Subject: new light-up toy car with a robot driver

We need a bump-and-go toy car for children from three years up, to sell as a finished gift. It looks like a child's swing car with a robot sitting astride it. Switched on, it drives by itself, flashes, plays music and finds its own way off walls and furniture. The robot must work the steering wheel while the car runs, about once a second. Children will hold the wheel or the robot still, and that must not stop or harm the drive.

The robot has to lift off in one piece with a pull of 10 to 20 N, and go back on without tools.

We plan 200,000 a year. With the robot on, the car must stay within 210 x 100 x 130 mm, and under 300 g with its cells. It runs on hard indoor floors at 0.15 to 0.3 m/s. Power is 4.5 V from AA alkaline cells (IEC LR6, up to 14.5 x 50.5 mm), and one set should last 6 hours.

It must meet EN 71-1 and IEC 62115. From a child's hand, expect a twist of 0.34 N m on the steering wheel, 50 N down on the robot's head and 30 N down on the wheel's rim. Apart from the robot as a whole, nothing may come off under a 90 N pull.

It will be made by a toy moulding plant. Their moulds open straight, without side cores, and assembly is by hand with screwdrivers, small presses and soldering irons.

The designer's answer:

**What the brief asks of the machine**

At about 255 g the car weighs 2.5 N. I estimate that 1.1 N of this stands on the front wheels. The hard cases are a blocked car, a held steering wheel and a child's hand. The first two happen every minute, so they must be normal running, not faults.

**1. Getting off a wall: a swivelling drive turret**

Bumper switches and a reversing motor would need contacts in the nose and a bridge on the board, and would still need steering to leave a corner. I put the drive wheels in a turret that can swivel endlessly about an upright shaft, 52 mm behind the nose. The shaft's pinion drives a crown on the axle.

- Each newton of pull puts 10 mm / 3 = 3.3 N mm on the turret. With both wheels fast on the axle, the tyres take this as 0.66 and 0.34 N, and the turret holds its heading. If one wheel ran free, each newton of the other's force would put 10.4 N mm on the turret, against at most 3.3 from the pinion, and the car would circle.
- At a grip of 0.8, the first tyre slips at 0.8 x 0.55 / 0.66 = 0.67 N of pull. Running takes an estimated 0.12 N.
- When the car is blocked, the tyres slip and the turret gets up to 0.8 x 1.1 x 3.3 = 2.9 N mm. It swivels until the way is free.

The turret's friction must stay well below that. A greased 9 mm washer gives 1.1 N x 3.6 mm x 0.1 = 0.4 N mm. A ring near the turret's edge, at 17 mm radius, would take 1.9 N mm, more than the 1.5 that a slippery floor (grip 0.4) supplies.

**2. One motor for wheels and driver**

A second motor would add up to 0.18 A. The car takes 0.29 A with one, or 1.74 Ah in 6 hours. With two it could need up to 2.8 Ah, about all that an AA cell holds. So a single 130-size motor does both jobs.

- To the axle: 3 x 3.2 x 3 = 28.8 to 1. From 5,600 rpm this gives 194 rpm, and 0.20 m/s on 20 mm wheels. Without the spur stage it would be 0.65 m/s.
- Torque at the axle: 0.74 x 28.8 x 0.6 = 12.8 N mm running and 49 at stall. Tyre slip needs only 0.88 N x 10 mm = 8.8, so a blocked car doesn't stall the motor.
- To the driver: two more 3.2 to 1 stages turn a crank 57 times a minute. The crank gear runs round the upright shaft itself, so both stages fit on two axes 10.5 mm apart.

If a child grips the drive wheels, the axle crown's tooth carries 49 / 6.4 = 7.7 N. Its root is about 1.3 mm thick and 1 mm wide, which gives some 30 MPa. Acetal yields at about 65 MPa, but the root's sharp corner and the pinion, whose root is only about 0.8 mm thick, still have to be worked out. A resettable fuse cuts a lasting stall.

**3. A steering wheel that may be held**

The turret turns full circles, so it can't be linked to a wheel that swings. Instead, the crank's pin, at 6 mm radius, runs in a slot of a tiller 17.5 mm away. That swings the wheel by asin(6 / 17.5) = 20 degrees each way.

Two spring prongs on the acetal tiller press into notches in the column's drum. Each gives 4.8 N/mm over 0.65 mm, so the clutch slips at an estimated 45 N mm, against 20 to move the driver.

A 0.34 N m twist goes past the clutch into two lugs, which stop the column at 21.5 degrees. Each takes 340 / (2 x 5.5) = 31 N, close to the bearing.

**4. A driver moved only by his thumbs**

A mechanism through the seat would have to uncouple each time he is lifted off. So his thumbs are pegs in holes of the rim, and the wheel moves arms and torso. The torso twists through 30 degrees in all.

Two arms on fixed pivots would bind, because the thumbs grip the rear of the rim, so that wheel, arms and shoulders form no parallelogram. The left shoulder therefore slides in a slot with 3.1 mm of travel; the linkage uses up to 2.7.

Two 5 mm pegs locate the hips. Two hooks with 0.5 mm barbs hold them, and let go at about 7 N each.

**5. Cells, height and width**

Three cells lie lengthwise under the seat, in a well 56.8 x 44.4 mm. Crosswise, the well and its walls would be as wide as the whole 59 mm waist. The low well leaves room for the boots above it, and the crest of the helmet ends at 115 mm. The side pods set the width.

The battery door opens only with a tool. Its screw has a waist that slides in a hole smaller than its thread, so it stays with the door.

**6. Wires only where nothing moves or lifts off**

All electrical parts stand on the chassis and gearbox. The pod lamps reach up through the shell on posts, so the shell lifts off free. No wire enters turret or figure. Forks hold the long wires, and all ends are soldered. The slide switch cuts everything.

**Making**

- Shells, figure, steering wheel and column, chassis, battery door, gearbox and turret: moulded ABS, with walls mostly 1.2 to 1.5 mm to stay under 300 g. Straight-opening moulds decide the splits: torso and helmet part front from back, the arms are cored from below, and hooks and lugs are formed through windows.
- Lenses: clear red PS. The nose lens is heat-staked.
- Gears, tiller and thrust washer: moulded acetal.
- Wheels: PP, with TPE tyres in front for grip.
- Pin, shaft and axles: 2 mm steel wire, knurled under pressed hubs. Upset collars on all but the rear axle give the presses or gears a stop.
- Battery contacts: stamped, nickel-plated steel. Springs are coiled wire.
- Sound board: etched FR4, with its parts soldered on.
- Bought: motor, capacitor, switch, 27 mm speaker, three lamps, three AA cells, sixteen 2.3 x 8 and two 2.3 x 6 tapping screws, the captive screw and two M2 screws.

**Assembly and service**

1. Fit contacts, switch, speaker and pod lamps to the chassis.
2. Build the power unit: nose lamp, shaft, turret and washer, lower pinion, motor, gears, lid, then axle and turret cover.
3. Screw it to the chassis. Lay the tiller over stub and crank pin in full view. Fit the wired board and the rear axle.
4. Fit lens, pods, column and steering wheel to the shell. Lower it and drive four screws from below. The column enters the prongs at any angle, and the first swing finds the notches.
5. Close the helmet, then the torso round neck, hips and arms. Snap the driver on.
6. Load the cells, close the door and test at a wall.

The user only opens the battery door. Four screws free the shell for repair.

**Check against the brief**

- Size: met, 190 x 87 x 115 mm within 210 x 100 x 130.
- Mass: met by estimate, 255 g of 300 with cells.
- Speed: to be tested. It is 0.20 m/s by calculation at the motor's rated load, up to 0.204 / (1 - 12.8 / 49) = 0.28 when lightly loaded, and falls as the cells run down. Both ends must be worked out before the spur stage is fixed.
- Leaving walls: to be tested. The turret gets 2.9 N mm against 0.4 of friction, but on a slippery floor with a dry washer only 1.5 against 1.0.
- Driver's swing: 0.95 a second by calculation at rated load, up to 1.3 when lightly loaded; to be tested on fresh cells and as they run down.
- Held wheel or driver: to be tested; the slip torque depends on friction.
- Lift-off force: about 15 N estimated, to be tested. Refitting without tools: met, the hooks snap in.
- Lights and music: to be tested with the finished board.
- 4.5 V: met, 3 x 1.5 V. Largest cells: met, 2 x 14.6 + 14.5 = 43.7 of 44.4 mm across, and 50.5 of 54.9 mm between the contacts. 6 hours: to be tested, at 1.74 Ah.
- Twist, head and rim loads: to be tested. The flat between wheel and column takes 340 / 2.6 = 131 N in the twist, and its stress is to be calculated first.
- 90 N pull: to be tested, above all on rear wheels, arms, the glued visor and the turret. Only the lower pinion's press fit holds the turret up; its grip after creep needs a sum before release.
- EN 71-1 and IEC 62115: to be tested.
- Straight-opening moulds: splits and windows are drawn for them; draft and undercuts aren't yet shown piece by piece, and the toolmaker must check them.
- Hand assembly: met, the steps above need only glue and the plant's screwdrivers, presses and irons.
- 200,000 a year: moulding and stamping suit it; the number of cavities is still to be settled.

Weak spots that I accept:

- The turret clears the floor by only 1.7 mm, so carpet is out.
- A start may veer by about 15 degrees.
- With all bearing play taken up, the spurs' contact ratio falls to 1.18.
- Upside down, the left thumb may lift by up to 3.2 mm of the rim's 4.2.

design.py (build123d, millimetres) builds the pieces and their assembly, and ends with product, the parts list, where each made piece names the folder of its shop programs. Its other words: bodies: what moves as one, the first standing still; joins: how the copies of a body hold; joints: a tree, each at 0 in the pose drawn; flexible: thin and springy; stops: copies that meet at the end of a range; loops: pins that close a linkage; couples: gears, screws, belts and cables; rolls: how it runs on the floor; cables: drawn only; order: each copy with the way it comes from, and how far; show: about six seconds of the product at work; set: formed after fitting; along: threaded on before the wire is fixed; yearly: how many are made in a year; spec: the ratings, loads, sizes and flows of such a product; turn: leaves its place by turning; drives: what moves each axis. Part 1 of 3:

FILE: design.py
"""Space Police Racer: a bump-and-go swing car with lamps, sound and a robot driver."""

import math
from bisect import bisect
from functools import cache
from itertools import accumulate

from build123d import *


# The nose is at x = 0 and points to -x; the car's right side is +y. Heights are above the floor
LENGTH = 190
WALL, THIN = 1.5, 1.3
DRAFT, FIT_DRAFT, LEAN = 0.7, 0.55, 0.03  # degrees on ribs and bosses, and on deep fits; slope at the foot of sculpted walls
LEAD_IN = 0.3
SCREW_D, PILOT_D, CLEAR_D, BOSS_D, HEAD_ROOM_D = 2.3, 1.8, 2.6, 5, 4.9
SHORT, LONG = 6, 8  # screw lengths
SPIGOT, LAMP_D = 0.8, 5  # how far one boss enters another; 5 mm LED
SHAFT_D, RUN_D, GEAR_BORE, PRESS_D = 2, 2.2, 2.1, 1.95  # steel wire, and its running and pressed bores
HUB_CAP = 0.9  # closes a pressed hub's bore, and stops the press

# Body. Rows: x, y, then half width, top and fullness of the deck, and the same of the spine.
HULL_BASE, RIM_Z, BEAD, BEAD_H = 6, 9, 0.6, 1.8
HULL = [
    (0.3, 0, 3, 8, 2.2, 1, 7, 2),
    (1.4, 0, 6, 14, 2.4, 3, 10, 2),
    (4, 0, 10.4, 21.5, 2.6, 5, 14, 2),
    (9, 0, 16.2, 28.5, 2.8, 8, 18, 2),
    (17, 0, 23, 35.5, 3, 11, 23, 2.5),
    (27, 0, 29.8, 41.5, 3.1, 13, 28, 3),
    (37, 0, 34.3, 45.8, 3.1, 15, 32, 3),
    (47, 0, 35.7, 48.6, 3.1, 16, 35, 3),
    (57, 0, 34.9, 50, 3.1, 16, 39, 3.5),
    (68, 0, 32.8, 49.5, 3.2, 16.5, 44, 4),
    (75.5, 0, 31.6, 47.5, 3.6, 17, 47, 5),
    (79.8, 0, 30.8, 40, 4.2, 17.2, 47.5, 5.5),
    (81.7, 0, 30.4, 27.5, 5.5, 17.2, 47.3, 5.5),
    (86, 0, 29.9, 24.6, 7, 17.2, 46.6, 5.5),
    (96, 0, 29.6, 24.6, 7, 17.2, 44.4, 5.5),
    (107, 0, 29.8, 24.6, 7, 17.2, 42.4, 5.5),
    (113, 0, 30.6, 25.1, 6.5, 17.3, 42, 5.5),
    (120, 0, 33.3, 29, 5, 17.6, 42, 5),
    (128, 0, 36.6, 33, 5, 18, 42, 5),
    (138, 0, 37.6, 35.5, 6, 18, 41.5, 4),
    (150, 0, 39, 36.5, 6.5, 16, 36, 3),
    (165, 0, 40.3, 36.7, 7, 14, 28, 3),
    (175, 0, 39.5, 36, 6.5, 12, 25, 3),
    (181, 0, 36.3, 33.5, 5.5, 11, 22, 3),
    (184.2, 0, 31.3, 25.5, 4.5, 10, 17, 3),
    (186, 0, 24, 8, 4, 8, 7, 3),
]
CENTRE_POD = [(134, 0, 12, 36, 2.6), (142, 0, 16.5, 44, 2.8), (152, 0, 18.5, 46.5, 3), (166, 0, 18.8, 46, 3), (177, 0, 18, 43.5, 3.2), (182, 0, 17, 40, 3.6), (184.5, 0, 16, 32, 4), (186, 0, 15, 20, 4), (187, 0, 14, 8, 4)]
CENTRE_RIB_Y, POCKET_DEPTH = 9.3, 0.5
CENTRE_POCKET = [(156, 9.2), (159, 4.4), (172.5, 4.4), (175.5, 9.2)]  # sunk beside each rib
COWL_R, COWL_TOP = 11.8, 56.8
BED_Z, BED_Y, BED_X, BED_SIZE = 38, 27.3, 159.2, (44.4, 19)
ARCH_R = 16.5

# Nose windows, right halves: each list is one smooth edge
OUTER_WINDOW = [[(11.8, 0), (12.2, 6.5), (13.5, 12.7)], [(13.5, 12.7), (19, 17.6), (26, 22.9), (34, 26.4), (41.7, 27.8)], [(41.7, 27.8), (42.4, 22.5)], [(42.4, 22.5), (36.3, 19.1), (31.4, 14), (27.7, 7.5), (26.4, 0)]]
INNER_WINDOW = [[(30, 0), (31.4, 6.3), (35.5, 12), (42, 16), (50, 18.1), (61, 18.5)], [(61, 18.5), (58.6, 11), (56.9, 5), (56.5, 0)]]
SIDE_WINDOW = [(20.7, 20.8, 22.1), (25.2, 24.1, 25.7), (31.2, 27.5, 29.5), (37.7, 29.8, 32.3)]  # x, inner and outer y
LIP = 0.5  # land on the side windows' lips
PANE_PLAY, LENS_GAP, LENS_T, LENS_FOOT = 0.15, 0.1, 1.2, 16
LENS_FLANGE = [(8.8, 0), (8.8, 20), (20, 38), (51, 38), (52.5, 26), (52.5, 21.5), (64.2, 21.3), (59.6, 6), (59.6, 0)]
LENS_PROP = (15.1, 15.7, 42)  # ribs under the lens's front feet: x, y, angle
COMB_PITCH, COMB_GROOVE = 7, (1, 0.5)  # groove: width, depth, and the outer one is smooth
STAKE_AT, STAKE_Z, STAKE_D, STAKE_HEAD = (47.5, 23.3), 37.5, 2.4, (4, 0.9)

# Side pods: x and radius of the cover; the lens runs on at both ends
POD_Y, POD_WALL, POD_FLANGE = 29.5, 1.2, 1.2
POD = [(139.5, 8.4), (146, 9.9), (152, 11.3), (160, 12.7), (168, 13.3), (175, 12.7), (180, 10.9), (183.5, 8), (185.3, 5.6)]
POD_NOSE = 135.3
FIN_Y, FIN_T = 7, 1.2
FIN = [(150, 5), (151, 8.6), (157, 12.3), (177.8, 16), (178.8, 15.6), (179.6, 5)]
SHIELD = [(146.8, 0), (146.8, 7.3), (154, 12.6), (154, 16), (190, 16), (190, 0)]
POD_SCREW_X, POD_PEG_X, POD_PEG_D = 167, 177, 2.6
POD_LAMP, POD_LAMP_Z = (POD_SCREW_X, 23.6), 33.5  # beside the screw's boss, in sight of dome and tip
BED_HOLES = [((POD_SCREW_X, POD_Y), CLEAR_D), ((POD_PEG_X, POD_Y), POD_PEG_D + 0.2), (POD_LAMP, LAMP_D + 1.6)]

# Steering wheel
COLUMN_X, WHEEL_Z, WHEEL_R, RIM_W, RIM_H = 69.5, 61, 26, 5, 4.2
FRONT_OPENING = [(-15.2, 14.4), (-10.3, 10.6), (-7.3, 5.5), (-7.8, 0)]
SIDE_OPENING = [(-4, 20.8), (-2.4, 13), (1.2, 7.7), (7.3, 10.6), (11.7, 17.6)]
SPOKE_HOLE, SPOKE_HOLE_D = (-7.6, 15), 2.2
FAN_R, FAN_ANGLE, FAN_RIBS, BAND_RIBS, HUB_RIBS = (4.6, 16.2), 31, (-13, 0, 13), (-8, 0, 8), (156, 204)
THUMB_R, THUMB_ANGLE, THUMB_D = 23.5, 57, 2.4
COLUMN_D, COLUMN_FLAT, COLUMN_BORE, SOCKET_Z, COLUMN_TOP, HUB_FOOT = 9, 3.7, 5.25, COWL_TOP + 0.1, 62.3, 55.7
DRUM_R, DRUM_Z, FLANGE_R, FLANGE_Z = 5.5, 43.5, 6.8, 46.4  # the column's foot
BEARING_D, BEARING_Z = 12.6, FLANGE_Z + THIN + 0.25  # the cowl's boss reaches down to the flange
STOP_ANGLE, STOP_LUG = 21.5, (2.4, 3)  # two lugs on the flange end the wheel's turn: width, height

# Figure, about its waist axis. Torso and ear rows: height, y, half width, depth from the seam, fullness.
WAIST_X, SEAT_Z, SOLE_Z, DECK_Z = 123.4, 42.9, 25.6, 51
SEAT_PEG_Y, SEAT_PEG_D, SEAT_PEG_L = 9, 5, 6
SEAT_DRAFT, CATCH_Z = 2, 39.9  # the pegs rock out freely once the hooks let go
HOOK_X, HOOK_W, BARB = 9.1, 7, 0.5  # outer face, width, and hold under the seat
HOOK_SLOT = (2.3, HOOK_W + 0.7)
HOOK_SLOTS = [(WAIST_X + side * (HOOK_X + 0.15 - HOOK_SLOT[0] / 2), 0) for side in (1, -1)]
WAIST_D, WAIST_LUG, LUG_Z = 9, (6.4, 6, 1.6), DECK_Z + THIN + 0.45  # lug: reach, width, thickness
PELVIS = [(SEAT_Z - 1, -1.5, 16.3, 21.5), (47.5, -1.5, 15.7, 19.8), (DECK_Z, -1.5, 13.8, 15.8)]  # z, x, half length, half width
SHIN = [(SOLE_Z - 1, -21, 26.2, 9, 7), (35, -21, 25.9, 8.6, 6.5), (42, -21, 25, 7.8, 5.7), (47, -20.4, 24.2, 6.4, 4.6), (49.3, -20, 23.8, 3.2, 2.4)]  # z, x, y, half length, half width
BOOT = [(-40.7, 26.3, 2.5, 25, 2.3), (-40, 26.3, 4.2, 29, 2.4), (-37.5, 26.3, 6, 32.3, 2.6), (-32, 26.3, 6.9, 34, 2.8), (-26, 26.3, 7.3, 35.5, 3), (-21, 26.3, 6.4, 35.5, 3)]
KNEE, HIP, THIGH_R, THIGH_Z = (-20, 24), (-3, 10.5), (5.2, 8.8), (43, 41.6)
SADDLE, SADDLE_X = [(18.8, SOLE_Z - 3), (17.6, 30), (16.3, 37), (14.4, 41), (11.8, SEAT_Z)], -11.3  # the legs are open toward the car inside these
TORSO = [(50, 0, 14.5, 16.5, 2.3), (55, 0, 16.2, 21.3, 2.3), (60, 0, 17, 23.3, 2.3), (66, 0, 17.2, 22.4, 2.4), (72, 0, 17, 19.3, 2.4), (78, 0, 14.5, 13.5, 2.4)]
BACK_DEPTH, TORSO_TOP, TORSO_SCREWS = 0.62, 76.6, (59, 68.3)  # the back is this share as deep as the chest
JOINT_DEPTH, PILOT_END = 10.5, 18.7  # in front of the seam
SCREW_SEAT = SPIGOT + THIN - JOINT_DEPTH
EMBLEM_Z, EMBLEM_D, STRAP = 66, (15, 9.5), (3.4, 13.6, 14)  # strap: width, reach, rise in degrees
STUD, STUD_AT = (4.6, 2.2), (73, 8)  # an oval above each strap
SHOULDER_Y, ARM_Z, ARM_HALF, PIN_D = 24, 66, 5.4, 3
ARM_PLAY = (0.25, 0.05)  # under the pad, and over the lug
ARM_BOSS_D, HEEL = 9, (4.9, 4)  # a boss above and a heel below keep the sliding arm level. Heel: reach behind the pin, width
NECK_D, NECK_FLANGE_D, NECK_KEY, YOKE_T = 14, 17, 3, 2.1  # the yoke is the torso's top, which carries the head
HELMET_Z, HELMET_R, HELMET_SCREW, HELMET_PEG = 92, 22, 83.6, 109.5
CREST_W, CREST_H, CREST_NOSE, PANEL_Y = 12.6, 1, 9.8, (12.3, 16.2)
EAR = [(80, 19, 2, -0.6, 2.5), (80.8, 19.3, 4.3, 4, 2.5), (84, 20.8, 5.9, 7, 2.6), (89, 21.3, 5.7, 7.2, 3), (93, 21.2, 5, 5.6, 3.4), (98, 21.2, 5, 5, 3.6), (100.2, 21, 4.6, 3.6, 3.2), (101, 20.8, 3.6, -0.6, 3)]
CHEEK = [(84, 17.4, 3, -0.6, 2.5), (85, 18, 5.2, 9, 2.5), (88, 18.4, 6.8, 14, 2.5), (93, 18.4, 6.9, 13.5, 2.5), (96.5, 18.1, 6, 9, 2.5), (97.5, 17.7, 4, -0.6, 2.5)]
VISOR = [(9.9, 0), (10.3, 7.4), (12.7, 10.2), (10.4, 13.6), (3, 14.2), (-3.6, 13.2), (-5, 10)]  # above the helmet's centre, y
VISOR_FLANGE = 1.3
JAW, JAW_H = [(-5.7, 0), (-5.7, 10.2), (-4.1, 13.8), (1, 14.8), (1, 18), (-6.5, 18), (-10.5, 10), (-10.5, 0)], 0.7  # a guard from cheek to cheek, measured as the visor
# Right arm, from its shoulder toward the thumb. Rows: x, y, half width, half height.
UPPER_ARM = [(-20, 11.2, 4.5, 4.3), (-16, 11.1, 5.2, 4.7), (-10.5, 9.5, 5.8, 5), (-5.5, 6.5, 7, 5.1), (-0.5, 2.3, 7.4, 5.1), (3.2, 0.8, 5.5, 4.7), (5, 0.2, 3.1, 3), (5.5, 0, 1.2, 1.2)]
FOREARM = [(-32.2, 7.3, 4.3, 4.1), (-31.4, 7.5, 5.7, 5.5), (-30, 7.7, 5.8, 5.6), (-29, 7.9, 5.1, 4.9), (-27, 8.4, 5.3, 5.1), (-22, 10.2, 5.7, 5.5), (-18.8, 11.7, 6, 5.8), (-17, 11.8, 5.7, 5.4), (-16.2, 11.4, 4, 3.9)]
FIST = [(-44.3, 8.2, 1.6, 1.6), (-43.6, 8, 3, 2.9), (-41.2, 7.5, 4.1, 3.7), (-37.5, 6.8, 4.9, 4.4), (-34.2, 6.8, 4.7, 4.6), (-30.8, 7.2, 3.5, 3.6)]
ARM_CORE = [(-41, 7.5, 2.1, 2), (-37.5, 6.8, 3.1, 2.9), (-32.3, 7.2, 2.6, 2.8), (-27, 8.4, 3.5, 3.6), (-21, 10.6, 3.8, 3.9), (-16, 11.1, 3.3, 3.3), (-10.5, 9.5, 3.9, 3.5), (-5.5, 6.5, 4.9, 3.6), (-0.5, 2.2, 5.4, 3.6), (3.8, 0.6, 3.4, 2.8)]
SHOULDER_PAD = [(12, 0, 4.2, 6, 2.6), (18, 0, 4.7, 6.4, 2.6), (23, 0, 5.6, 6.8, 2.6), (27, 0, 5.2, 6, 2.5), (29.6, 0, 3.7, 3.4, 2.4), (30.6, 0, 1.8, -0.6, 2.4)]  # along y
SHOULDER_LUG, LUG_EDGE = (61, 15, 3.2), 0.5  # the bar under the arms: span, width, thickness; its edges' radius

# Gearing, module 0.5: teeth and profile shift
MODULE, BACKLASH, PRESSURE = 0.5, 0.06, math.radians(20)
PINION, SMALL, LARGE, CROWN_TEETH = (8, 0.4), (10, 0.3), (32, -0.3), 24
CROWN_R, CROWN_TIP, CROWN_ROOT, CROWN_T = (5.9, 6.9), 1.75, 2.8, 1  # tip and root: from the pinion's axis
CENTRES = MODULE * (SMALL[0] + LARGE[0]) / 2
CROWN_RATIO, SPUR_RATIO = CROWN_TEETH / PINION[0], LARGE[0] / SMALL[0]
PINION_L, SPUR_T, IDLER_T, CRANK_T = 4.4, 2.3, 1.8, 2.95
CRANK_R, CRANK_PIN_D, CRANK_PIN_TOP, CRANK_DISC_D, DISC_PLAY, CRANK_ANGLE = 6, 2.6, 44.6, 14.5, 0.15, -22.5
GATE_RELIEF = (3.7, 0.6)  # in a thrust face, for the gate's vestige on the hub that it meets: diameter, depth
# The spurs' contact ratio is 1.45 at their true centres, and 1.18 with the play of every bearing taken up.

# Gearbox and turret, about the turret's axis
TURRET_X, TURRET_R, TURRET_TOP, NECK_TOP, TURRET_NECK_D = 52, 19, 21.8, 24.9, 5
WASHER_D = 9  # small and greased, so that the turret swivels freely
AXLE_Z, DRIVE_R, DRIVE_Y, DRIVE_W, TYRE_T, AXLE_CROWN_Y = 10, 10, 7.5, 5.2, 1.5, 0.8
DRIVE_AXLE_L = 2 * (DRIVE_Y + DRIVE_W - HUB_CAP)
TURRET_RIB_Y, TURRET_RIB_T, TURRET_SCREW_X, TURRET_FLOOR = 6.7, 1.2, 13.3, 1.7
THRUST_Y = TURRET_RIB_Y - (TURRET_RIB_T - 0.1) / 2 - GATE_RELIEF[1]  # the turret's rib takes the axle crown's thrust here
CASE_Z, CASE_TOP, CASE_R, CASE_HALF, CASE_WALL, LID_T = 22.6, 39.8, 21.4, 10.2, 1.6, 1.6
CASE_SCREW_Y, CASE_SPIGOT_D, LID_SCREW, LID_END, STUB_H = 23.8, 4.4, (18, 13.4), 35, 6.5
MOTOR_Z, MOTOR_X, MOTOR_L, MOTOR_D, MOTOR_FLATS = 30, CENTRES + 14.6, 25, 20.1, 15.1  # 130-size motor
MOTOR_NOSE, MOTOR_TAIL, MOTOR_TAIL_FLAT, MOTOR_SHAFT = (6.15, 1.7), (10, 2.3), 3.55, (10, 38)
MOTOR_TAB = (23.2, 3.2, 10.4)  # behind the front face, y, top above the shaft
SHAFT_Z, SHAFT_L, SHAFT_COLLAR_Z, TURRET_BOSS_Z, PIN_Z, PIN_L = 14, 27, 28.7, 18.85, CASE_Z + THIN, 17.2
CROWN_Z, COLLAR_Z, COLLAR = 28.25, 34, (3.6, 0.5)  # collars of pin, shaft and axle: diameter, thickness
SPUR_Z, IDLER_Z, CRANK_Z, TILLER_Z, TILLER_T = 28.9, 34.15, 36.45, CASE_TOP + LID_T + 0.1, 1.6
TILLER_RAIL = 2.5
# Slip clutch: two prongs of the tiller press their noses into notches of the column's drum. Each gives 4.8 N a mm, and 0.65 mm
# (1.1% strain) to ride out, at 45 N mm; the figure asks 20 at most. That leaves 2.5 N on a thumb and 3 N on the crank's teeth.
PRONG_L, PRONG_T, PRONG_Y, PRONG_TOP, PRONG_ROOT = 11, 1.3, DRUM_R + 0.3, FLANGE_Z - 0.3, 2
NOSE_FLAT, NOSE_DEPTH, PRELOAD = 0.4, 0.45, 0.2  # the noses are drawn into the drum by their preload
NOSE_LAMP_X, NOSE_LAMP_Z, LAMP_WINDOW = -16.3, 30.5, (11.8, 10)
CASE_FORK = (6, -17)

# Chassis
FLOOR_TOP, GIRDER_Y, GIRDER_TOP = RIM_Z + WALL, 11.5, 17
BODY_SCREWS, TOWER_TOP = [(x, s * y) for x, y in ((65, 25.5), (174, 22)) for s in (1, -1)], 27
REAR_X, REAR_R, REAR_Y, REAR_W, REAR_AXLE_L, POST_Y, KEEPER_Y = 158, 15, 29.6, 8, 71, 27, 23.6
CELL_D, CELL_L, CELL_Z, CELL_STEP = 14.3, 50.3, 12.7, 14.6  # IEC LR6 (AA)
WELL_X, WELL_L, WELL_W, WELL_ROOF, DOOR_Z, DOOR_T = 122.2, 56.8, 44.4, 20.2, 3.8, 1.4
DOOR_SCREW_X, DOOR_TAB_Y, DOOR_TAB, CATCH_X = 88.2, 14.6, (2.4, 5), WELL_X + WELL_L / 2 + WALL + 0.3
# The door's screw is captive (IEC 62115): its waist slides in a hole that is smaller than its thread.
CAPTIVE_L, CAPTIVE_WAIST, CAPTIVE_HOLE = 12, (1.6, 6.8), PILOT_D  # waist: diameter, length
DOOR_SEAT, DOOR_SLIDE = DOOR_Z + 2, 2.4  # the head is sunk; the door slides so far off its stirrups
ROOF_TOP = WELL_ROOF + THIN + 0.1
CONTACT_T, CONTACT_W, CONTACT_Z, CHANNEL_Z = 0.5, 10, 5.5, 12
DIMPLE_D, DIMPLE_H = 2.4, 0.9  # embossed, with a flat top; meets a plus pole, or centres a spring
END_DIMPLES, LINK_DIMPLES = [0], [-CELL_STEP / 2, CELL_STEP / 2]
TAG_Y, TAG_W, TAG_L, TAG_R, TAG_ROOT = 13.4, 2.4, 3.6, 0.3, ROOF_TOP - 0.1  # each plate's tag is bent over the well's end wall
TAG_TOP = TAG_ROOT + math.pi / 2 * (TAG_R + CONTACT_T / 2) + TAG_L
CONTACT_HOLE, TAG_HOLE = (2, WELL_ROOF - 2.4), (1, 1.2)  # diameter and height; diameter and way from the end
TAG_SLOTS = [(WELL_X + end * (WELL_L / 2 - 0.55), side * TAG_Y) for end in (-1, 1) for side in (1, -1)]
SPRING_D, SPRING_WIRE, SPRING_COILS, SPRING_FREE = 5.4, 0.5, 3, 6.8  # 2 N on the shortest cell, 4.3 N on the longest
SPRING_ROOM = WELL_L - 2 * CONTACT_T - DIMPLE_H - CELL_L
SPRING_L = SPRING_ROOM + 0.1  # drawn a tenth into the cell that it presses
SWITCH_X, SWITCH_HOLES, SWITCH_TRAVEL, SWITCH_PIN = 79.5, 15, 3, 3  # slide switch, in the SS12F15 outline
SWITCH_THREAD = (2, 1.2, 3)  # its M2 ears: diameter, collar, and the screw's length
SPEAKER_X, SPEAKER_D, SPEAKER_T, SPEAKER_TAG = 167.3, 27, 2.6, (8.5, 3)
GRILLE_R, GRILLE_PITCH, GRILLE_SLOT = 11, 3, 1.4
BOARD_X, BOARD_Z, BOARD, BOARD_HOLE_Y = 141, 27.5, (24, 32, 1.2), 12
BOARD_PAD_X, BOARD_PAD_PITCH, PAD_HOLE_D = 9.8, 3, 0.9
FRONT_PADS = ["nose +", "nose -", "motor +", "motor -", "switch"]  # from -y to +y
REAR_PADS = ["left +", "left -", "speaker +", "speaker -", "battery -", "right -", "right +"]
WIRE_D = 0.8  # 30 AWG
ROOF_FORK, FORK_GAP, FORK_TOP = (108, 11.5), 1.2, 30.5  # forks hold the long wires clear of the shell

# The crank sets the wheel, and the wheel the arms and the torso.
SWING = math.degrees(math.asin(CRANK_R / (COLUMN_X - TURRET_X)))
CRANK_PIN = Vector(TURRET_X, 0) + Vector(CRANK_R, 0).rotate(Axis.Z, CRANK_ANGLE)
STEER = math.degrees(math.atan2(-CRANK_PIN.Y, COLUMN_X - CRANK_PIN.X))
ARM_L = (Vector(WAIST_X - COLUMN_X, SHOULDER_Y) - Vector(THUMB_R, 0).rotate(Axis.Z, THUMB_ANGLE)).length


def heading(v):
    return math.degrees(math.atan2(v.Y, v.X))


def linkage(steer):
    """With the wheel turned by steer: the torso's twist, how far the left shoulder has slid, and shoulder, thumb and heading of each arm."""
    waist = Vector(WAIST_X, 0)
    thumbs = [Vector(COLUMN_X, 0) + Vector(THUMB_R, 0).rotate(Axis.Z, steer + s * THUMB_ANGLE) for s in (1, -1)]
    span = thumbs[0] - waist
    twist = heading(span) - math.degrees(math.acos((span.length**2 + SHOULDER_Y**2 - ARM_L**2) / (2 * span.length * SHOULDER_Y))) - 90
    left = (thumbs[1] - waist).rotate(Axis.Z, -twist)
    slide = -left.X - math.sqrt(ARM_L**2 - (left.Y + SHOULDER_Y) ** 2)
    shoulders = [waist + at.rotate(Axis.Z, twist) for at in (Vector(0, SHOULDER_Y), Vector(-slide, -SHOULDER_Y))]
    return twist, slide, shoulders, thumbs, [heading(a - b) for a, b in zip(shoulders, thumbs)]


TWIST, SLIDE, SHOULDERS, THUMBS, ARM_ANGLES = linkage(STEER)
SHOULDER_SLOT = (0.3, round(linkage(STOP_ANGLE)[1] + 0.1, 1))  # the left shoulder gives so far back and forward


# Features that mouldings share


class Post(BasePartObject):
    """A drafted boss from the height of its root to that of its tip, where it is d across."""

    def __init__(self, d, root, tip, draft=DRAFT, mode=Mode.ADD):
        high = abs(tip - root)
        foot = Plane((0, 0, root), x_dir=(1, 0, 0), z_dir=(0, 0, tip - root))
        super().__init__(Solid.make_cone(d / 2 + high * math.tan(math.radians(draft)), d / 2, high, foot) if draft else Solid.make_cylinder(d / 2, high, foot), mode=mode)


class Rib(BasePartObject):
    """A drafted block from the height of its root to that of its tip, where it is length by width."""

    def __init__(self, length, width, root, tip, draft=DRAFT, mode=Mode.ADD):
        high = abs(tip - root)
        more = high * math.tan(math.radians(draft))
        wedge = Solid.make_wedge(length + 2 * more, high, width + 2 * more, more, more, length + more, width + more)
        upright = Location((0, 0, root), (math.copysign(90, tip - root), 0, 0)) * Location((-length / 2 - more, 0, -width / 2 - more))
        super().__init__(wedge.moved(upright), mode=mode)


class Turned(BasePartObject):
    """A body of revolution about z, from the (radius, z) corners of its section."""

    def __init__(self, *corners, mode=Mode.ADD):
        super().__init__(Solid.revolve(Face(Wire.make_polygon([(r, 0, z) for r, z in corners])), 360, Axis.Z), mode=mode)


class Bore(Turned):
    """A cored hole with a lead-in at its mouth, where it is d across."""

    def __init__(self, d, mouth, end, lead=LEAD_IN, draft=0.0):
        way, less = math.copysign(lead, end - mouth), abs(end - mouth) * math.tan(math.radians(draft))
        super().__init__((0, mouth), (d / 2 + lead, mouth), (d / 2, mouth + way), (d / 2 - less, end), (0, end), mode=Mode.SUBTRACT)


class Pilot(Bore):
    """The hole for a tapping screw."""

    def __init__(self, mouth, end):
        super().__init__(PILOT_D, mouth, end, draft=FIT_DRAFT)


class Peg(Turned):
    """A peg that is d across at its root, with a lead-in at its tip."""

    def __init__(self, d, root, tip, draft=0.0):
        way, r = math.copysign(LEAD_IN, tip - root), d / 2 - abs(tip - root) * math.tan(math.radians(draft))
        super().__init__((0, root), (d / 2, root), (r, tip - way), (r - LEAD_IN, tip), (0, tip))


def wire_fork(at, root):
    """Two blades that wires running along x are pushed between."""
    with BuildPart() as fork:
        with Locations(*[(at[0], at[1] + side * (FORK_GAP + THIN) / 2) for side in (1, -1)]):
            Rib(2.4, THIN, root, FORK_TOP, FIT_DRAFT)
        with Locations(at):
            Rib(2.2, FORK_GAP + THIN, root, FORK_TOP - 4, FIT_DRAFT)
    return fork.part


def both(x, y, z=0):
    return (x, y, z), (x, -y, z)


def mirrored(half):
    """The corners of an outline, from its half on the +y side."""
    return half + [(x, -y) for x, y in reversed(half) if y]


def prism(faces, z0, z1):
    return [Solid.extrude(f.moved(Location((0, 0, z0))), (0, 0, z1 - z0)) for f in faces]


def eased(rows, count):
    """Rows at even steps, on curves that pass through the given ones and never overshoot them."""
    steps = [math.hypot(b[0] - a[0], max(abs(b[i] - a[i]) for i in (1, 2, 3))) for a, b in zip(rows, rows[1:])]
    rates = [[(v - u) / h for u, v in zip(a, b)] for a, b, h in zip(rows, rows[1:], steps)]
    slopes = [rates[0], *([2 * p * q / (p + q) if p * q > 0 else 0 for p, q in zip(a, b)] for a, b in zip(rates, rates[1:])), rates[-1]]
    out = []
    for i in range(count):
        s, k = i * sum(steps) / (count - 1), 0
        while k < len(steps) - 1 and s > steps[k]:
            s, k = s - steps[k], k + 1
        t, h = s / steps[k], steps[k]
        out.append([(1 + 2 * t) * (1 - t) ** 2 * a + t * (1 - t) ** 2 * h * p + t * t * (3 - 2 * t) * b + t * t * (t - 1) * h * q for a, b, p, q in zip(rows[k], rows[k + 1], slopes[k], slopes[k + 1])])
    return out


def arch_section(row, base, count):
    """Points over one section: a single arch, or a wide and a narrow one blended together."""
    x, y, *rest = row
    arches = [rest[i : i + 3] for i in range(0, len(rest), 3)]
    wide, high, blend = arches[0][0], max(top for _, top, _ in arches) - base, 14
    points = []
    for k in range(count):
        dy, dz = wide * math.cos(math.pi * k / (count - 1)), high * abs(math.sin(math.pi * k / (count - 1)))
        r = sum(((abs(dy) / w) ** n + (dz / (top - base)) ** n) ** (-blend / n) for w, top, n in arches) ** (1 / blend)
        points.append(Vector(x, y + r * dy * (1 - LEAN * r * dz / wide), base + r * dz))
    return points


def arch(rows, base, wall=0.0, sections=16, points=17):
    """A smooth solid along x that stands on z = base and draws along z; with wall, the skin that far inside it."""
    net = [arch_section(row, base, points) for row in eased(rows, sections)]
    wires = []
    for i, line in enumerate(net):
        before, after = net[max(i - 1, 0)], net[min(i + 1, sections - 1)]
        line = [p + (after[k] - before[k]).cross(line[min(k + 1, points - 1)] - line[max(k - 1, 0)]).normalized() * wall for k, p in enumerate(line)]
        line = [Vector(line[points // 2].X if i in (0, sections - 1) else p.X, p.Y, base if k in (0, points - 1) else p.Z) for k, p in enumerate(line)]
        wires.append(Wire([Edge.make_spline(line, parameters=list(range(points))), Edge.make_line(line[-1], line[0])]))
    return Solid.make_loft(wires)


def shrunk(rows, wall):
    """The rows of a small arch's inside: narrower, lower, and shorter at a closed end."""
    ends = {0: 1, 1: 1, len(rows) - 2: -1, len(rows) - 1: -1}
    return [(x + ends.get(k, 0) * wall, y, max(w - wall, w / 3), max(top - wall, -0.6), n) for k, (x, y, w, top, n) in enumerate(rows)]


def oval(centre, across, up, n=2.0):
    """A closed section from its two half axes; n = 2 is an ellipse, and more is fuller."""
    turns = [(math.sin(k * math.pi / 6), -math.cos(k * math.pi / 6)) for k in range(12)]
    points = [Vector(centre) + (Vector(across) * u + Vector(up) * v) / (abs(u) ** n + abs(v) ** n) ** (1 / n) for u, v in turns]
    return Wire([Edge.make_spline(points, periodic=True, parameters=list(range(13)))])


def limb(rows, sections=14):
    """A rounded length of the arm, along x."""
    return Solid.make_loft([oval((x, y, ARM_Z), (0, w, 0), (0, 0, h), 2.3) for x, y, w, h in eased(rows, sections)])


@cache
def hull(wall=0.0):
    return arch(HULL, HULL_BASE, wall, 56, 53)


@cache
def nose(wall):
    return arch(HULL[:11], HULL_BASE, wall, 22, 25)


@cache
def centre_pod(wall=0.0):
    return arch(CENTRE_POD, HULL_BASE - 0.5, wall, 26, 21)


def rim(inset):
    """The body's outline at its rim, drawn in by inset."""
    rise = RIM_Z - HULL_BASE
    side = [(x, (w - LEAN * rise) * (1 - (rise / (top - HULL_BASE)) ** n) ** (1 / n)) for x, _, w, top, n, *_ in eased(HULL, 900) if top > RIM_Z]
    edge = [Vector(p) for p in mirrored(side)]
    run = [0, *accumulate((b - a).length for a, b in zip(edge, edge[1:] + edge[:1]))]
    places = [(bisect(run, s := run[-1] * k / 72) - 1, s) for k in range(72)]
    spots = [edge[i] + (edge[(i + 1) % len(edge)] - edge[i]).normalized() * (s - run[i]) for i, s in places]
    inward = [(b - a).normalized().rotate(Axis.Z, -90) for a, b in zip(spots[-1:] + spots[:-1], spots[1:] + spots[:1])]
    outline = Edge.make_spline([p + way * inset for p, way in zip(spots, inward)], periodic=True, parameters=list(range(73)))
    return Face(Wire([outline.trim(k / 12, (k + 1) / 12) for k in range(12)]))


@cache
def windows(inset=0.0):
    """The outer and the inner nose window from above, drawn in by inset."""
    faces = []
    for runs in (OUTER_WINDOW, INNER_WINDOW):
        other = [[(x, -y) for x, y in reversed(line)] for line in reversed(runs)]
        runs = [other[-1] + runs[0][1:], *runs[1:-1], runs[-1] + other[0][1:], *other[1:-1]]
        outline = Wire([Edge.make_spline(run) if len(run) > 2 else Edge.make_line(*run) for run in runs])
        if inset:
            outline = Wire([Edge.make_spline([edge @ (k / 10) for k in range(11)]) for edge in outline.offset_2d(-inset, Kind.INTERSECTION).edges()])
        faces.append(Face(outline))
    return faces


def pane_blanks(inset):
    """Drafted columns under the two nose windows, drawn in by inset at their lowest corner."""
    ends = [[face.outer_wire().moved(Location((0, 0, z))) for face in windows(inset + more)] for z, more in ((17, -0.12), (53, 0.25))]
    return [Solid.make_loft(pair, ruled=True) for pair in zip(*ends)]


def side_windows(pane=False):
    """The cuts for the two slits in the flanks, or the blanks of the panes that fill them."""

    def skin(x, y, wall):
        return max(p.Z for p, _ in nose(wall).find_intersection_points(Axis((x, y, 0), (0, 0, 1))))

    play, foot, top, wires = PANE_PLAY * pane, LENS_FOOT if pane else RIM_Z + 4, 42, []
    for k, (x, inner, outer) in enumerate(SIDE_WINDOW):
        low, high = skin(x, outer + LIP, 0), skin(x, inner - LIP, WALL) - play
        inner, outer, sill = inner + play, outer - play, 0 if pane else 2
        corners = [(inner - 1.6, foot), (outer + (low - foot) * 0.012, foot), (outer, low), *[(outer + sill, low)] * bool(sill), (outer + sill - 0.2, top), (inner + 0.15, top), (inner, high), (inner - 1.5, high)]
        way = (k == 0) - (k == len(SIDE_WINDOW) - 1)
        wires.append(Wire.make_polygon([(x + way * (play + (z - low) * 0.012), y, z) for y, z in corners]))
    right = Solid.make_loft(wires)
    return [right, right.mirror(Plane.XZ)]


# Body


def wheel_arch(side, more=0.0):
    """The opening over a rear wheel."""
    with BuildPart() as arch_cut:
        with BuildSketch(Plane.XZ.offset(-side * (REAR_Y + 2 - more))):
            with BuildLine():
                over = CenterArc((REAR_X, REAR_R), ARCH_R + more, 4, 172)
                Polyline(over @ 1, (REAR_X - ARCH_R - more - 1.1, 0), (REAR_X + ARCH_R + more + 1.1, 0), over @ 0)
            make_face()
        extrude(amount=40, dir=(0, side, 0))
    return arch_cut.part


def mounds(wall):
    """The steering cowl and the two pod beds, or with wall their insides."""
    with BuildPart() as mound:
        with BuildSketch(Plane.XZ):
            with BuildLine():
                foot, top = (COLUMN_X + COWL_R - wall, 43.5 - wall), (COLUMN_X + 5.2, COWL_TOP - wall)
                flank = Spline(foot, (COLUMN_X + COWL_R - 1.3 - wall, 52.5 - wall / 2), top, tangents=((-0.06, 1), (-1, 0.08)))
                Polyline(flank @ 1, (COLUMN_X, top[1]), (COLUMN_X, foot[1]), flank @ 0)
            make_face()
        revolve(axis=Axis((COLUMN_X, 0, 0), (0, 0, 1)))
        with BuildSketch(Plane.XY.offset(BED_Z - wall)):
            with Locations(*both(BED_X, BED_Y)):
                SlotOverall(BED_SIZE[0] - 2 * wall, BED_SIZE[1] - 2 * wall)
        extrude(amount=-15, taper=-1.5)
    return mound.part


@cache
def body_blank():
    """The blue shell as it is moulded, but for the tips of the two stakes."""
    with BuildPart() as room:
        add([hull(WALL), centre_pod(WALL), mounds(WALL)])
        with Locations(*BODY_SCREWS):
            Post(BOSS_D, 50, TOWER_TOP, mode=Mode.SUBTRACT)
        with Locations(*both(*STAKE_AT)):
            Post(STAKE_D, 50, STAKE_Z, 0, mode=Mode.SUBTRACT)
        with Locations((COLUMN_X, 0)):  # bearing of the column
            Post(BEARING_D, COWL_TOP, BEARING_Z, mode=Mode.SUBTRACT)
        with Locations(*both(WAIST_X, SEAT_PEG_Y)):  # sockets for the figure
            Post(SEAT_PEG_D + 2.6, SEAT_Z, SEAT_Z - SEAT_PEG_L - 1.7, mode=Mode.SUBTRACT)
        with Locations(*HOOK_SLOTS):
            Rib(HOOK_SLOT[0] + 2.4, HOOK_SLOT[1] + 2.4, SEAT_Z, CATCH_Z, mode=Mode.SUBTRACT)
        with Locations(*both(REAR_X, KEEPER_Y)):  # ribs that close the axle's slots
            Rib(6, 1.2, BED_Z, REAR_R, 0.5, mode=Mode.SUBTRACT)
            Rib(1.1, 4, BED_Z, REAR_R + 3, 0.5, mode=Mode.SUBTRACT)
    with BuildPart() as ribs:
        with Locations(*both(163.5, CENTRE_RIB_Y)):
            Rib(39, 1.1, 25, 50)
        add(centre_pod(-1.1), mode=Mode.INTERSECT)
    with BuildPart() as pockets:
        with BuildSketch(Plane.XY.offset(40)):
            Polygon(*CENTRE_POCKET, align=None)
            mirror(about=Plane.XZ)
        extrude(amount=10, dir=(0, 0, 1))
        add(centre_pod(POCKET_DEPTH), mode=Mode.SUBTRACT)
    with BuildPart() as body:
        add([hull(), centre_pod(), mounds(0)])
        add(pockets.part, mode=Mode.SUBTRACT)
        add(ribs.part)
        split(bisect_by=Plane.XY.offset(RIM_Z + BEAD_H / 2))
        add(prism([rim(-BEAD)], RIM_Z, RIM_Z + BEAD_H))
        with Locations(*both(WAIST_X, SEAT_PEG_Y)):
            Post(SEAT_PEG_D + 2.6, SEAT_Z - 3, SEAT_Z)
        add(room.part, mode=Mode.SUBTRACT)
        add(prism(windows(), RIM_Z + 5, 60) + side_windows(), mode=Mode.SUBTRACT)
        add([wheel_arch(1), wheel_arch(-1)], mode=Mode.SUBTRACT)
        add(body_holes(), mode=Mode.SUBTRACT)
    return body.part


def body_holes():
    with BuildPart() as holes:
        for at in BODY_SCREWS:
            with Locations(at):
                end = BED_Z - WALL + (2 if at[0] < WAIST_X else -0.1)
                Turned((0, TOWER_TOP - 1), (PILOT_D / 2 + 1.3, TOWER_TOP - 1), (PILOT_D / 2, TOWER_TOP + LEAD_IN), (PILOT_D / 2 - 0.11, end), (0, end))
        with Locations((COLUMN_X, 0)):
            Turned((0, BEARING_Z - 0.1), (COLUMN_D / 2 + 0.7, BEARING_Z - 0.1), (COLUMN_D / 2 + 0.3, BEARING_Z + LEAD_IN), (COLUMN_D / 2 + 0.2, COWL_TOP + 1), (0, COWL_TOP + 1))
        for angle in (-STOP_ANGLE, 0, STOP_ANGLE):  # the room that the column's lugs sweep
            with Locations(Location((COLUMN_X, 0), angle)):
                Rib(STOP_LUG[0] + (not angle), BEARING_D + 2, BEARING_Z - 0.1, BEARING_Z + STOP_LUG[1] + 0.1)
        with Locations(*both(WAIST_X, SEAT_PEG_Y)):
            Turned((0, SEAT_Z + 0.1), (SEAT_PEG_D / 2 + 0.5, SEAT_Z + 0.1), (SEAT_PEG_D / 2 + 0.1, SEAT_Z - LEAD_IN), (SEAT_PEG_D / 2 + 0.1 - SEAT_PEG_L * math.tan(math.radians(SEAT_DRAFT)), SEAT_Z - SEAT_PEG_L - 0.4), (0, SEAT_Z - SEAT_PEG_L - 0.4))
        with Locations(*HOOK_SLOTS):
            Rib(*HOOK_SLOT, CATCH_Z - 1, SEAT_Z + 1, 0)
        for at, d in BED_HOLES:
            with Locations(*both(*at)):
                Post(d, BED_Z - WALL - 0.1, BED_Z + 1, 0)
        with BuildSketch(Plane.XZ):
            with Locations((REAR_X, REAR_R - 0.05)):
                SlotCenterToCenter(0.6, RUN_D + 0.1)
        extrude(amount=KEEPER_Y + 2, both=True)
    return holes.part


def make_body(staked=True):
    d, high = STAKE_HEAD
    with BuildPart() as body:
        add(body_blank())
        with Locations(*both(*STAKE_AT)):
            if staked:
                Post(d, STAKE_Z, STAKE_Z - high, 0)
            else:
                Post(STAKE_D, STAKE_Z, STAKE_Z - high * (d / STAKE_D) ** 2, 0)
    return body.part


def make_nose_lens():
    """One red moulding under the nose; its four panes stand flush in the windows, and the two large ones are honeycombed."""
    with BuildSketch() as cells:
        with Locations((35, 0)):
            with HexLocations(COMB_PITCH / 2, 11, 9):
                RegularPolygon((COMB_PITCH - COMB_GROOVE[0]) / 2, 6, major_radius=False)
        add(windows(0.7), mode=Mode.INTERSECT)
    with BuildPart() as facets:
        add(prism([f for f in cells.faces() if f.area > 3], LENS_FOOT + 2, 60))
        add(nose(0), mode=Mode.INTERSECT)
    with BuildPart() as panes:
        add(pane_blanks(PANE_PLAY))
        add(nose(COMB_GROOVE[1]), mode=Mode.INTERSECT)
    with BuildPart() as slits:
        add(side_windows(pane=True))
        add(nose(LENS_GAP), mode=Mode.INTERSECT)
    with BuildPart() as room:
        add(pane_blanks(PANE_PLAY + LENS_T))
        add(nose(COMB_GROOVE[1] + LENS_T + 0.2), mode=Mode.INTERSECT)
        add(nose(WALL + LENS_GAP + LENS_T))
        with Locations(*both(*STAKE_AT)):
            Post(STAKE_D + 2.6, 50, STAKE_Z, mode=Mode.SUBTRACT)
    with BuildPart() as lens:
        with BuildSketch(Plane.XY.offset(LENS_FOOT)):
            Polygon(*reversed(mirrored(LENS_FLANGE)), align=None)
        extrude(amount=36, taper=DRAFT)
        add(nose(WALL + LENS_GAP), mode=Mode.INTERSECT)
        add(panes.part)
        add(facets.part)
        add(slits.part)
        add(room.part, mode=Mode.SUBTRACT)
        with Locations(*both(*STAKE_AT)):
            Post(STAKE_D + 0.1, STAKE_Z - 1, 46, FIT_DRAFT, mode=Mode.SUBTRACT)
    return lens.part


# Side pods; their axis is x, in the plane of the bed


def pod_profile(inset):
    """The cover's profile drawn in by inset."""
    line = Edge.make_spline(POD)
    spots = [(line.position_at(k / 12), line.tangent_at(k / 12)) for k in range(13)]
    return [(p.X + t.Y * inset, p.Y - t.X * inset) for p, t in spots]


def spindle(profile):
    edge = Edge.make_spline(profile)
    corners = [profile[-1], (profile[-1][0], 0), (profile[0][0], 0), profile[0]]
    outline = Wire([edge, *(Edge.make_line(a, b) for a, b in zip(corners, corners[1:]) if a != b)])
    return Solid.revolve(Face(outline).rotate(Axis.X, -90), 360, Axis.X)


def lens_profile(wall):
    middle = pod_profile(POD_WALL + 0.15 + wall)
    nose = [(POD_NOSE + wall, 0), (POD_NOSE + 0.25 + wall, 2), (POD_NOSE + 1.2 + 0.8 * wall, 4.5 - 0.6 * wall)]
    tail = [(LENGTH - 3, 2.9), (LENGTH - 0.8, 1.3), (LENGTH, 0)] if not wall else [(LENGTH - 4.6, 2.2), (LENGTH - 2.8, 0)]
    return nose + middle + tail


def pod_bore(wall):
    """The inside of the cover, run out through both mouths."""
    inside = pod_profile(wall)
    return spindle([(inside[0][0] - 2, inside[0][1] - 0.5), *inside, (inside[-1][0] + 1.6, inside[-1][1] - 2.4)])


def make_pod_cover():
    with BuildPart() as room:
        add(pod_bore(POD_WALL))
        with Locations((POD_SCREW_X, 0)):
            Post(BOSS_D, 14, 0, mode=Mode.SUBTRACT)
        with Locations((POD_PEG_X, 0)):
            Post(POD_PEG_D, 14, -WALL, mode=Mode.SUBTRACT)
    with BuildPart() as shield:
        with BuildSketch():
            Polygon(*mirrored(SHIELD), align=None)
        extrude(amount=20, dir=(0, 0, 1))
        add(spindle(pod_profile(-0.5)[1:-1]), mode=Mode.INTERSECT)
    with BuildPart() as fins:
        with BuildSketch(Plane.XZ):
            Polygon(*FIN, align=None)
        extrude(amount=10, both=True)
        with BuildPart(mode=Mode.INTERSECT):
            with Locations(*both(165, FIN_Y)):
                Rib(50, FIN_T, 0, 17, 2)
    with BuildPart() as cover:
        add([spindle(POD), shield.part, fins.part])
        split(bisect_by=Plane.XY.offset(POD_FLANGE))
        with Locations((POD_SCREW_X, 0)):
            Post(BOSS_D + 0.8, 5, -0.5)
        with Locations((POD_PEG_X, 0)):
            Post(POD_PEG_D + 0.8, 5, -WALL - 0.5)
        add(room.part, mode=Mode.SUBTRACT)
        with Locations((POD_SCREW_X, 0)):
            Pilot(0, 10.5)
        for x, sign in ((POD[0][0], -1), (POD[-1][0], 1)):  # the two mouths lean back, for draft
            split(bisect_by=Plane((x - sign * 0.02, 0, 0), z_dir=(-sign, 0, -0.04)))
    return cover.part


def make_pod_lens():
    """Red: the dome in front, the tip behind, and a flange that shows under the cover."""
    with BuildPart() as lens:
        add(spindle(lens_profile(0)))
        split(bisect_by=Plane.XY)
        with BuildSketch():
            with BuildLine():
                side = Spline((POD_NOSE - 0.5, 0), (POD_NOSE + 1, 5.6), *pod_profile(-0.3), tangents=((0, 1), (0.5, -1)))
                mirror(side, Plane.XZ)
                Line(side @ 1, ((side @ 1).X, -(side @ 1).Y))
            make_face()
        extrude(amount=POD_FLANGE, dir=(0, 0, 1))
        add(spindle(lens_profile(1.1)), mode=Mode.SUBTRACT)
        for x, d in ((POD_SCREW_X, BOSS_D + 0.7), (POD_PEG_X, POD_PEG_D + 0.8)):
            with Locations((x, 0)):
                Post(d, 2, 20, 0, mode=Mode.SUBTRACT)
    return lens.part


# Steering


def wheel_openings():
    """The three openings between the spokes, from above."""
    r = WHEEL_R - RIM_W + 0.2
    with BuildSketch() as openings:
        for line in (FRONT_OPENING + [(x, -y) for x, y in FRONT_OPENING[-2::-1]], SIDE_OPENING, [(x, -y) for x, y in SIDE_OPENING]):
            a, b = (Vector(p).normalized() * r for p in (line[0], line[-1]))
            with BuildLine():
                Spline(a, *line[1:-1], b)
                ThreePointArc(a, (a + b).normalized() * r, b)
            make_face()
        fillet(openings.vertices(), 1.2)
    return openings.faces()


def make_steering_wheel():
    under, rim_r = WHEEL_Z - 0.6, WHEEL_R - RIM_W / 2
    with BuildPart() as wheel:
        with BuildSketch(Plane.XZ):
            with BuildLine():
                crown = ThreePointArc((0, WHEEL_Z + 2.3), (12, WHEEL_Z + 1.95), (rim_r, WHEEL_Z + 0.95))
                Polyline(crown @ 1, (rim_r, under), (0, under), crown @ 0)
            make_face()
        revolve(axis=Axis.Z)
        add(prism(wheel_openings(), 50, 70), mode=Mode.SUBTRACT)
        chamfer([e for e in wheel.faces().filter_by(GeomType.PLANE, reverse=True).sort_by(Axis.Z)[-1].edges() if e.center().Z > 0 and e.length < 2 * math.pi * rim_r - 1], 0.55)
        with BuildSketch(Plane.XY.offset(WHEEL_Z + 1.3)):  # sunken fan in the broad spoke
            with BuildLine():
                outer = CenterArc((0, 0), FAN_R[1], -FAN_ANGLE, 2 * FAN_ANGLE)
                Polyline(outer @ 1, (FAN_R[0], 0.5), (FAN_R[0], -0.5), outer @ 0)
            make_face()
        extrude(amount=3, dir=(0, 0, 1), mode=Mode.SUBTRACT)
        with BuildSketch(Plane.XZ):
            with Locations((rim_r, WHEEL_Z)):
                SlotOverall(RIM_W, RIM_H)
        revolve(axis=Axis.Z)
        Turned((0, WHEEL_Z + 1), (6.6, WHEEL_Z + 1), (6.6, WHEEL_Z + 2.1), (5.4, WHEEL_Z + 2.9), (3.9, WHEEL_Z + 3.1), (3.6, WHEEL_Z + 3.7), (2.9, WHEEL_Z + 3.8), (2.6, WHEEL_Z + 3.5), (0, WHEEL_Z + 3.6))
        for angle in FAN_RIBS:
            with Locations(Rotation(0, 0, angle) * Location((10.9, 0))):
                Rib(8, 0.7, WHEEL_Z + 1, WHEEL_Z + 2.2, 15)
        for angle in BAND_RIBS:
            with Locations(Rotation(0, 0, angle) * Location((18.8, 0))):
                Rib(3.2, 0.8, WHEEL_Z + 1, WHEEL_Z + 2.1, 15)
        for angle in HUB_RIBS:
            with Locations(Rotation(0, 0, angle) * Location((5.3, 0))):
                Rib(2.2, 0.8, WHEEL_Z + 2, WHEEL_Z + 3.3, 15)
        for side in (1, -1):
            with Locations(Rotation(0, 0, side * 18.5) * Location((18.8, 0))):
                Rib(3.2, 3.2, WHEEL_Z + 1, WHEEL_Z + 1.95, 15)
            with Locations(Rotation(0, 0, side * 128) * Location((6.6, 0))):
                Rib(3.4, 3, WHEEL_Z + 1.5, WHEEL_Z + 2.7, 20)
        Post(COLUMN_D + 2.8, under + 0.2, SOCKET_Z)
        with BuildSketch(Plane.XY.offset(SOCKET_Z)):
            Circle(COLUMN_D / 2 + 0.1)
            with Locations((COLUMN_FLAT + 2 + 0.1, 0)):
                Rectangle(4, 10, mode=Mode.SUBTRACT)
        extrude(amount=COLUMN_TOP + 0.3 - SOCKET_Z, taper=FIT_DRAFT, mode=Mode.SUBTRACT)
        Post(BOSS_D - 0.1, COLUMN_TOP + 0.5, HUB_FOOT, FIT_DRAFT)
        Pilot(HUB_FOOT, HUB_FOOT + LONG - THIN + 0.6)
        with Locations(SPOKE_HOLE):
            Post(SPOKE_HOLE_D, 50, 70, 0, mode=Mode.SUBTRACT)
        with Locations(*[Vector(THUMB_R, 0).rotate(Axis.Z, side * THUMB_ANGLE) for side in (1, -1)]):
            Bore(THUMB_D + 0.25, WHEEL_Z + RIM_H / 2 + 0.1, 50, 0.7)
    return wheel.part


def detent(tip):
    """The section of the clutch's two noses, with their flat tips that far from the column's axis."""
    half, wide = NOSE_FLAT / 2, NOSE_FLAT / 2 + PRONG_Y + 0.1 - tip
    with BuildSketch() as noses:
        Polygon((-half, tip), (half, tip), (wide, PRONG_Y + 0.1), (-wide, PRONG_Y + 0.1), align=None)
        mirror(about=Plane.XZ)
    return noses.faces()

def make_column():
    """Its flange turns under the cowl's boss, and the wheel, screwed to its flat from inside, on the cowl's top.
    The notched drum enters the tiller's prongs at any angle, and the first swing finds the notches."""
    flange_top = FLANGE_Z + THIN
    with BuildPart() as column:
        Turned((0, DRUM_Z), (DRUM_R - 0.9, DRUM_Z), (DRUM_R, DRUM_Z + 1.2), (DRUM_R, FLANGE_Z), (FLANGE_R, FLANGE_Z), (FLANGE_R, flange_top), (0, flange_top))
        add(prism(detent(DRUM_R - NOSE_DEPTH), DRUM_Z, FLANGE_Z), mode=Mode.SUBTRACT)
        Rib(STOP_LUG[0], BEARING_D + 0.4, flange_top, flange_top + STOP_LUG[1])
        Post(COLUMN_D, flange_top, SOCKET_Z, FIT_DRAFT)
        Peg(COLUMN_D, SOCKET_Z, COLUMN_TOP, FIT_DRAFT)
        with Locations((COLUMN_FLAT + 2, 0)):
            Rib(4, 10, COLUMN_TOP + 1, SOCKET_Z - 0.4, FIT_DRAFT, mode=Mode.SUBTRACT)
        Bore(COLUMN_BORE, DRUM_Z, HUB_FOOT - THIN, 0.8, FIT_DRAFT)
        Bore(BOSS_D + 0.25, COLUMN_TOP, HUB_FOOT, 0.15, FIT_DRAFT)
        Post(CLEAR_D, HUB_FOOT - THIN, HUB_FOOT, 0, mode=Mode.SUBTRACT)
    return column.part


def make_tiller():
    """Turns on the lid's stub, with the crank's pin in its slot; its two spring prongs drive the column."""
    reach, half, outer = COLUMN_X - TURRET_X, CRANK_PIN_D / 2 + TILLER_RAIL, PRONG_Y + PRONG_T
    back = -PRONG_L - PRONG_ROOT
    with BuildPart() as tiller:
        with BuildSketch(Plane.XY.offset(TILLER_Z)):
            Polygon((back, half - 1.5), (-PRONG_L, half - 1.5), (-PRONG_L, PRONG_Y), (1.6, PRONG_Y), (1.6, outer), (back, outer), align=None)
            mirror(about=Plane.XZ)
            add(detent(DRUM_R - NOSE_DEPTH - PRELOAD))
        extrude(amount=PRONG_TOP - TILLER_Z, dir=(0, 0, 1))
        with BuildSketch(Plane.XY.offset(TILLER_Z)):
            with Locations((-(reach + CRANK_R) / 2, 0)):
                SlotCenterToCenter(reach + CRANK_R, 2 * half)
            with Locations((-reach, 0)):
                SlotCenterToCenter(2 * CRANK_R + 0.8, CRANK_PIN_D + 0.05, mode=Mode.SUBTRACT)
        extrude(amount=TILLER_T)
        Bore(COLUMN_BORE - 0.1, TILLER_Z, TILLER_Z + TILLER_T)
    return tiller.part


# Figure. Torso and helmet halves lie on their seam: x is up, and z points out of the half.

SEAM_BASE = -1.5


def saddle(more=0.0):
    """What the legs leave free for the car."""
    with BuildPart() as free:
        with BuildSketch(Plane.YZ):
            with BuildLine():
                flanks = [Spline([(side * (y + more), z + more) for y, z in SADDLE]) for side in (1, -1)]
                for end in (0, 1):
                    Line(flanks[0] @ end, flanks[1] @ end)
            make_face()
        extrude(amount=58, both=True)
        with Locations((SADDLE_X + 30, 0)):
            Rib(60 + 2 * more, 110, SOLE_Z - 3, SEAT_Z + more, 1.5)
        Rib(140, 130, 0, SOLE_Z + more, 0)
    return free.part


def leg(wall):
    """Thigh, shin and boot of the right leg, or with wall their insides."""
    way = Vector(HIP) - Vector(KNEE)
    ends = []
    for at, r, z, more in zip((KNEE, HIP), THIGH_R, THIGH_Z, (wall, 0)):
        with BuildSketch(Plane(Vector(at) + way.normalized() * (more - 1), x_dir=(-way.Y, way.X, 0), z_dir=way.normalized() - Vector(0, 0, 0.025))) as end:
            with BuildLine():
                top = CenterArc((0, z), r - wall, 2, 176)
                Polyline(top @ 1, (wall - r - 0.7, SOLE_Z - 1.5 - wall), (r + 0.7 - wall, SOLE_Z - 1.5 - wall), top @ 0)
            make_face()
        ends.append(end.sketch.face().outer_wire())
    rows = [(z - wall * (k / 4) ** 3, x, y, a - wall * (1 - (k == 4) / 3), w - wall * (1 - (k == 4) / 3)) for k, (z, x, y, a, w) in enumerate(SHIN)]
    shin = [oval((x, y, z), (0, w, 0), (-a, 0, 0), 2.3) for z, x, y, a, w in eased(rows, 14)]
    return [Solid.make_loft(ends), Solid.make_loft(shin), arch(BOOT, SOLE_Z - 2, wall)]


def hips(wall):
    pelvis = Solid.make_loft([oval((x, 0, z - wall), (0, w - wall, 0), (a - wall, 0, 0), 2.3) for z, x, a, w in PELVIS])
    right = leg(wall)
    return [pelvis, *right, *(s.mirror(Plane.XZ) for s in right)]


def hook_windows():
    """Openings in the deck, through which the barbs of the hooks are moulded."""
    with BuildPart() as openings:
        for side in (1, -1):
            with Locations((side * (HOOK_X + 0.5), 0)):
                Rib(1.4, HOOK_W + 0.4, CATCH_Z - 0.8, DECK_Z + 1, 0)
    return openings.part


def hooks():
    """Two spring hooks under the deck; their barbs have a 30 degree lead-in and let go over 45 degrees."""
    root, nose_x, tip = DECK_Z - 1, HOOK_X + 0.15 + BARB, CATCH_Z - 2.4
    with BuildPart() as pair:
        with BuildSketch(Plane.XZ):
            Polygon((HOOK_X - 1.5, root), (HOOK_X - 1.1, tip), (HOOK_X - 0.25, tip), (nose_x, tip + 1.55), (nose_x, CATCH_Z - 0.05 - BARB), (HOOK_X, CATCH_Z + 0.1), (HOOK_X - 0.12, root), align=None)
            mirror(about=Plane.YZ)
        extrude(amount=HOOK_W, both=True)
        Rib(30, HOOK_W, root + 1, tip - 1, FIT_DRAFT, mode=Mode.INTERSECT)
    return pair.part


def make_legs():
    """Hips and both legs, open below, with the waist post above, and the seat's two pegs and two hooks."""
    with BuildPart() as room:
        add(hips(THIN))
        with Locations(*both(0, SEAT_PEG_Y)):
            Post(SEAT_PEG_D + 1, DECK_Z, SEAT_Z - 1, 2, mode=Mode.SUBTRACT)
    with BuildPart() as legs:
        add(hips(0))
        add(saddle(), mode=Mode.SUBTRACT)
        add(room.part, mode=Mode.SUBTRACT)
        with Locations(*both(0, SEAT_PEG_Y)):
            Peg(SEAT_PEG_D, SEAT_Z, SEAT_Z - SEAT_PEG_L, SEAT_DRAFT)
            Post(2, SEAT_Z - SEAT_PEG_L, DECK_Z - THIN - 0.3, mode=Mode.SUBTRACT)
        Rib(2 * WAIST_LUG[0], WAIST_LUG[1], DECK_Z - 2, DECK_Z + 0.5, 0, mode=Mode.SUBTRACT)  # windows under the lugs
        add(hook_windows(), mode=Mode.SUBTRACT)
        add(hooks())
        Post(WAIST_D, DECK_Z - THIN, LUG_Z + WAIST_LUG[2], FIT_DRAFT)
        Rib(2 * WAIST_LUG[0] - 0.4, WAIST_LUG[1] - 0.4, LUG_Z, LUG_Z + WAIST_LUG[2], 0)
        Post(WAIST_D - 2 * THIN, DECK_Z - 2, LUG_Z, mode=Mode.SUBTRACT)
    return legs.part


def across(rows, height):
    """An arch that runs from shoulder to shoulder at that height."""
    whole = [(-x, *r) for x, *r in reversed(rows)] + rows
    return arch(whole, SEAM_BASE - 0.2, 0, 41).moved(Location((height, 0, 0), (0, 0, 90)))


def shoulder_pads(height, wall):
    """Domed above and flat below; with wall, their inside."""
    with BuildPart() as pads:
        add(across(shrunk(SHOULDER_PAD, wall), height + 0.6))
        split(bisect_by=Plane((height + wall, 0, 0), z_dir=(1, 0, -0.018)))
        if wall:  # the torso's side walls run on up to the yoke
            with Locations((height, 0)):
                Rib(20, 2 * TORSO[-2][2], 30, -3, 1, mode=Mode.SUBTRACT)
    return pads.part


def shoulder_lugs(height):
    """A flat bar from shoulder to shoulder, with its top at that height."""
    span, width, thick = SHOULDER_LUG
    with BuildPart() as lugs:
        with BuildSketch(Plane.YZ.offset(height)):
            SlotOverall(span, width)
        extrude(amount=-thick)
        with Locations((height - thick / 2, 0)):
            Rib(thick, 2 * span, width, 0, -FIT_DRAFT, mode=Mode.INTERSECT)
        fillet(lugs.edges().filter_by(Axis.X, reverse=True).filter_by_position(Axis.Z, 1, width), LUG_EDGE)
    return lugs.part


def torso_skin(depth, wall=0.0):
    return arch([(z, y, w, d * depth, n) for z, y, w, d, n in TORSO], SEAM_BASE, wall, 12, 19)


def torso_bores(front, more=0.0):
    """Half bores for waist, neck and shoulders, the left shoulder's slot, and in front the notch for the neck's key."""
    with BuildPart() as bores:
        with Locations(Plane.YZ):
            Post(WAIST_D + 0.35 + more, DECK_Z - 1, DECK_Z + 2, 0)
            Post(NECK_D + 0.2 + more, TORSO_TOP - YOKE_T - 0.7, TORSO_TOP + 1, 0)
        with Locations(*[Plane.YZ * Location((s * SHOULDER_Y, 0)) for s in (1, -1)]):
            Post(PIN_D + 0.25 + more, ARM_Z - ARM_HALF - 4, ARM_Z + ARM_HALF + 2.35, 0)
        with BuildSketch(Plane.YZ.offset(ARM_Z - ARM_HALF - 4)):
            with Locations((-SHOULDER_Y if front else SHOULDER_Y, SHOULDER_SLOT[front] / 2)):
                SlotCenterToCenter(SHOULDER_SLOT[front], PIN_D + 0.25 + more, rotation=90)
        extrude(amount=2 * ARM_HALF + 6.35)
        if front:
            with Locations((TORSO_TOP - YOKE_T / 2, 0)):
                Rib(YOKE_T + 1.4, NECK_KEY + 0.25 + more, 0, NECK_D / 2 + 1.7 + more / 2, 0)
    return bores.part
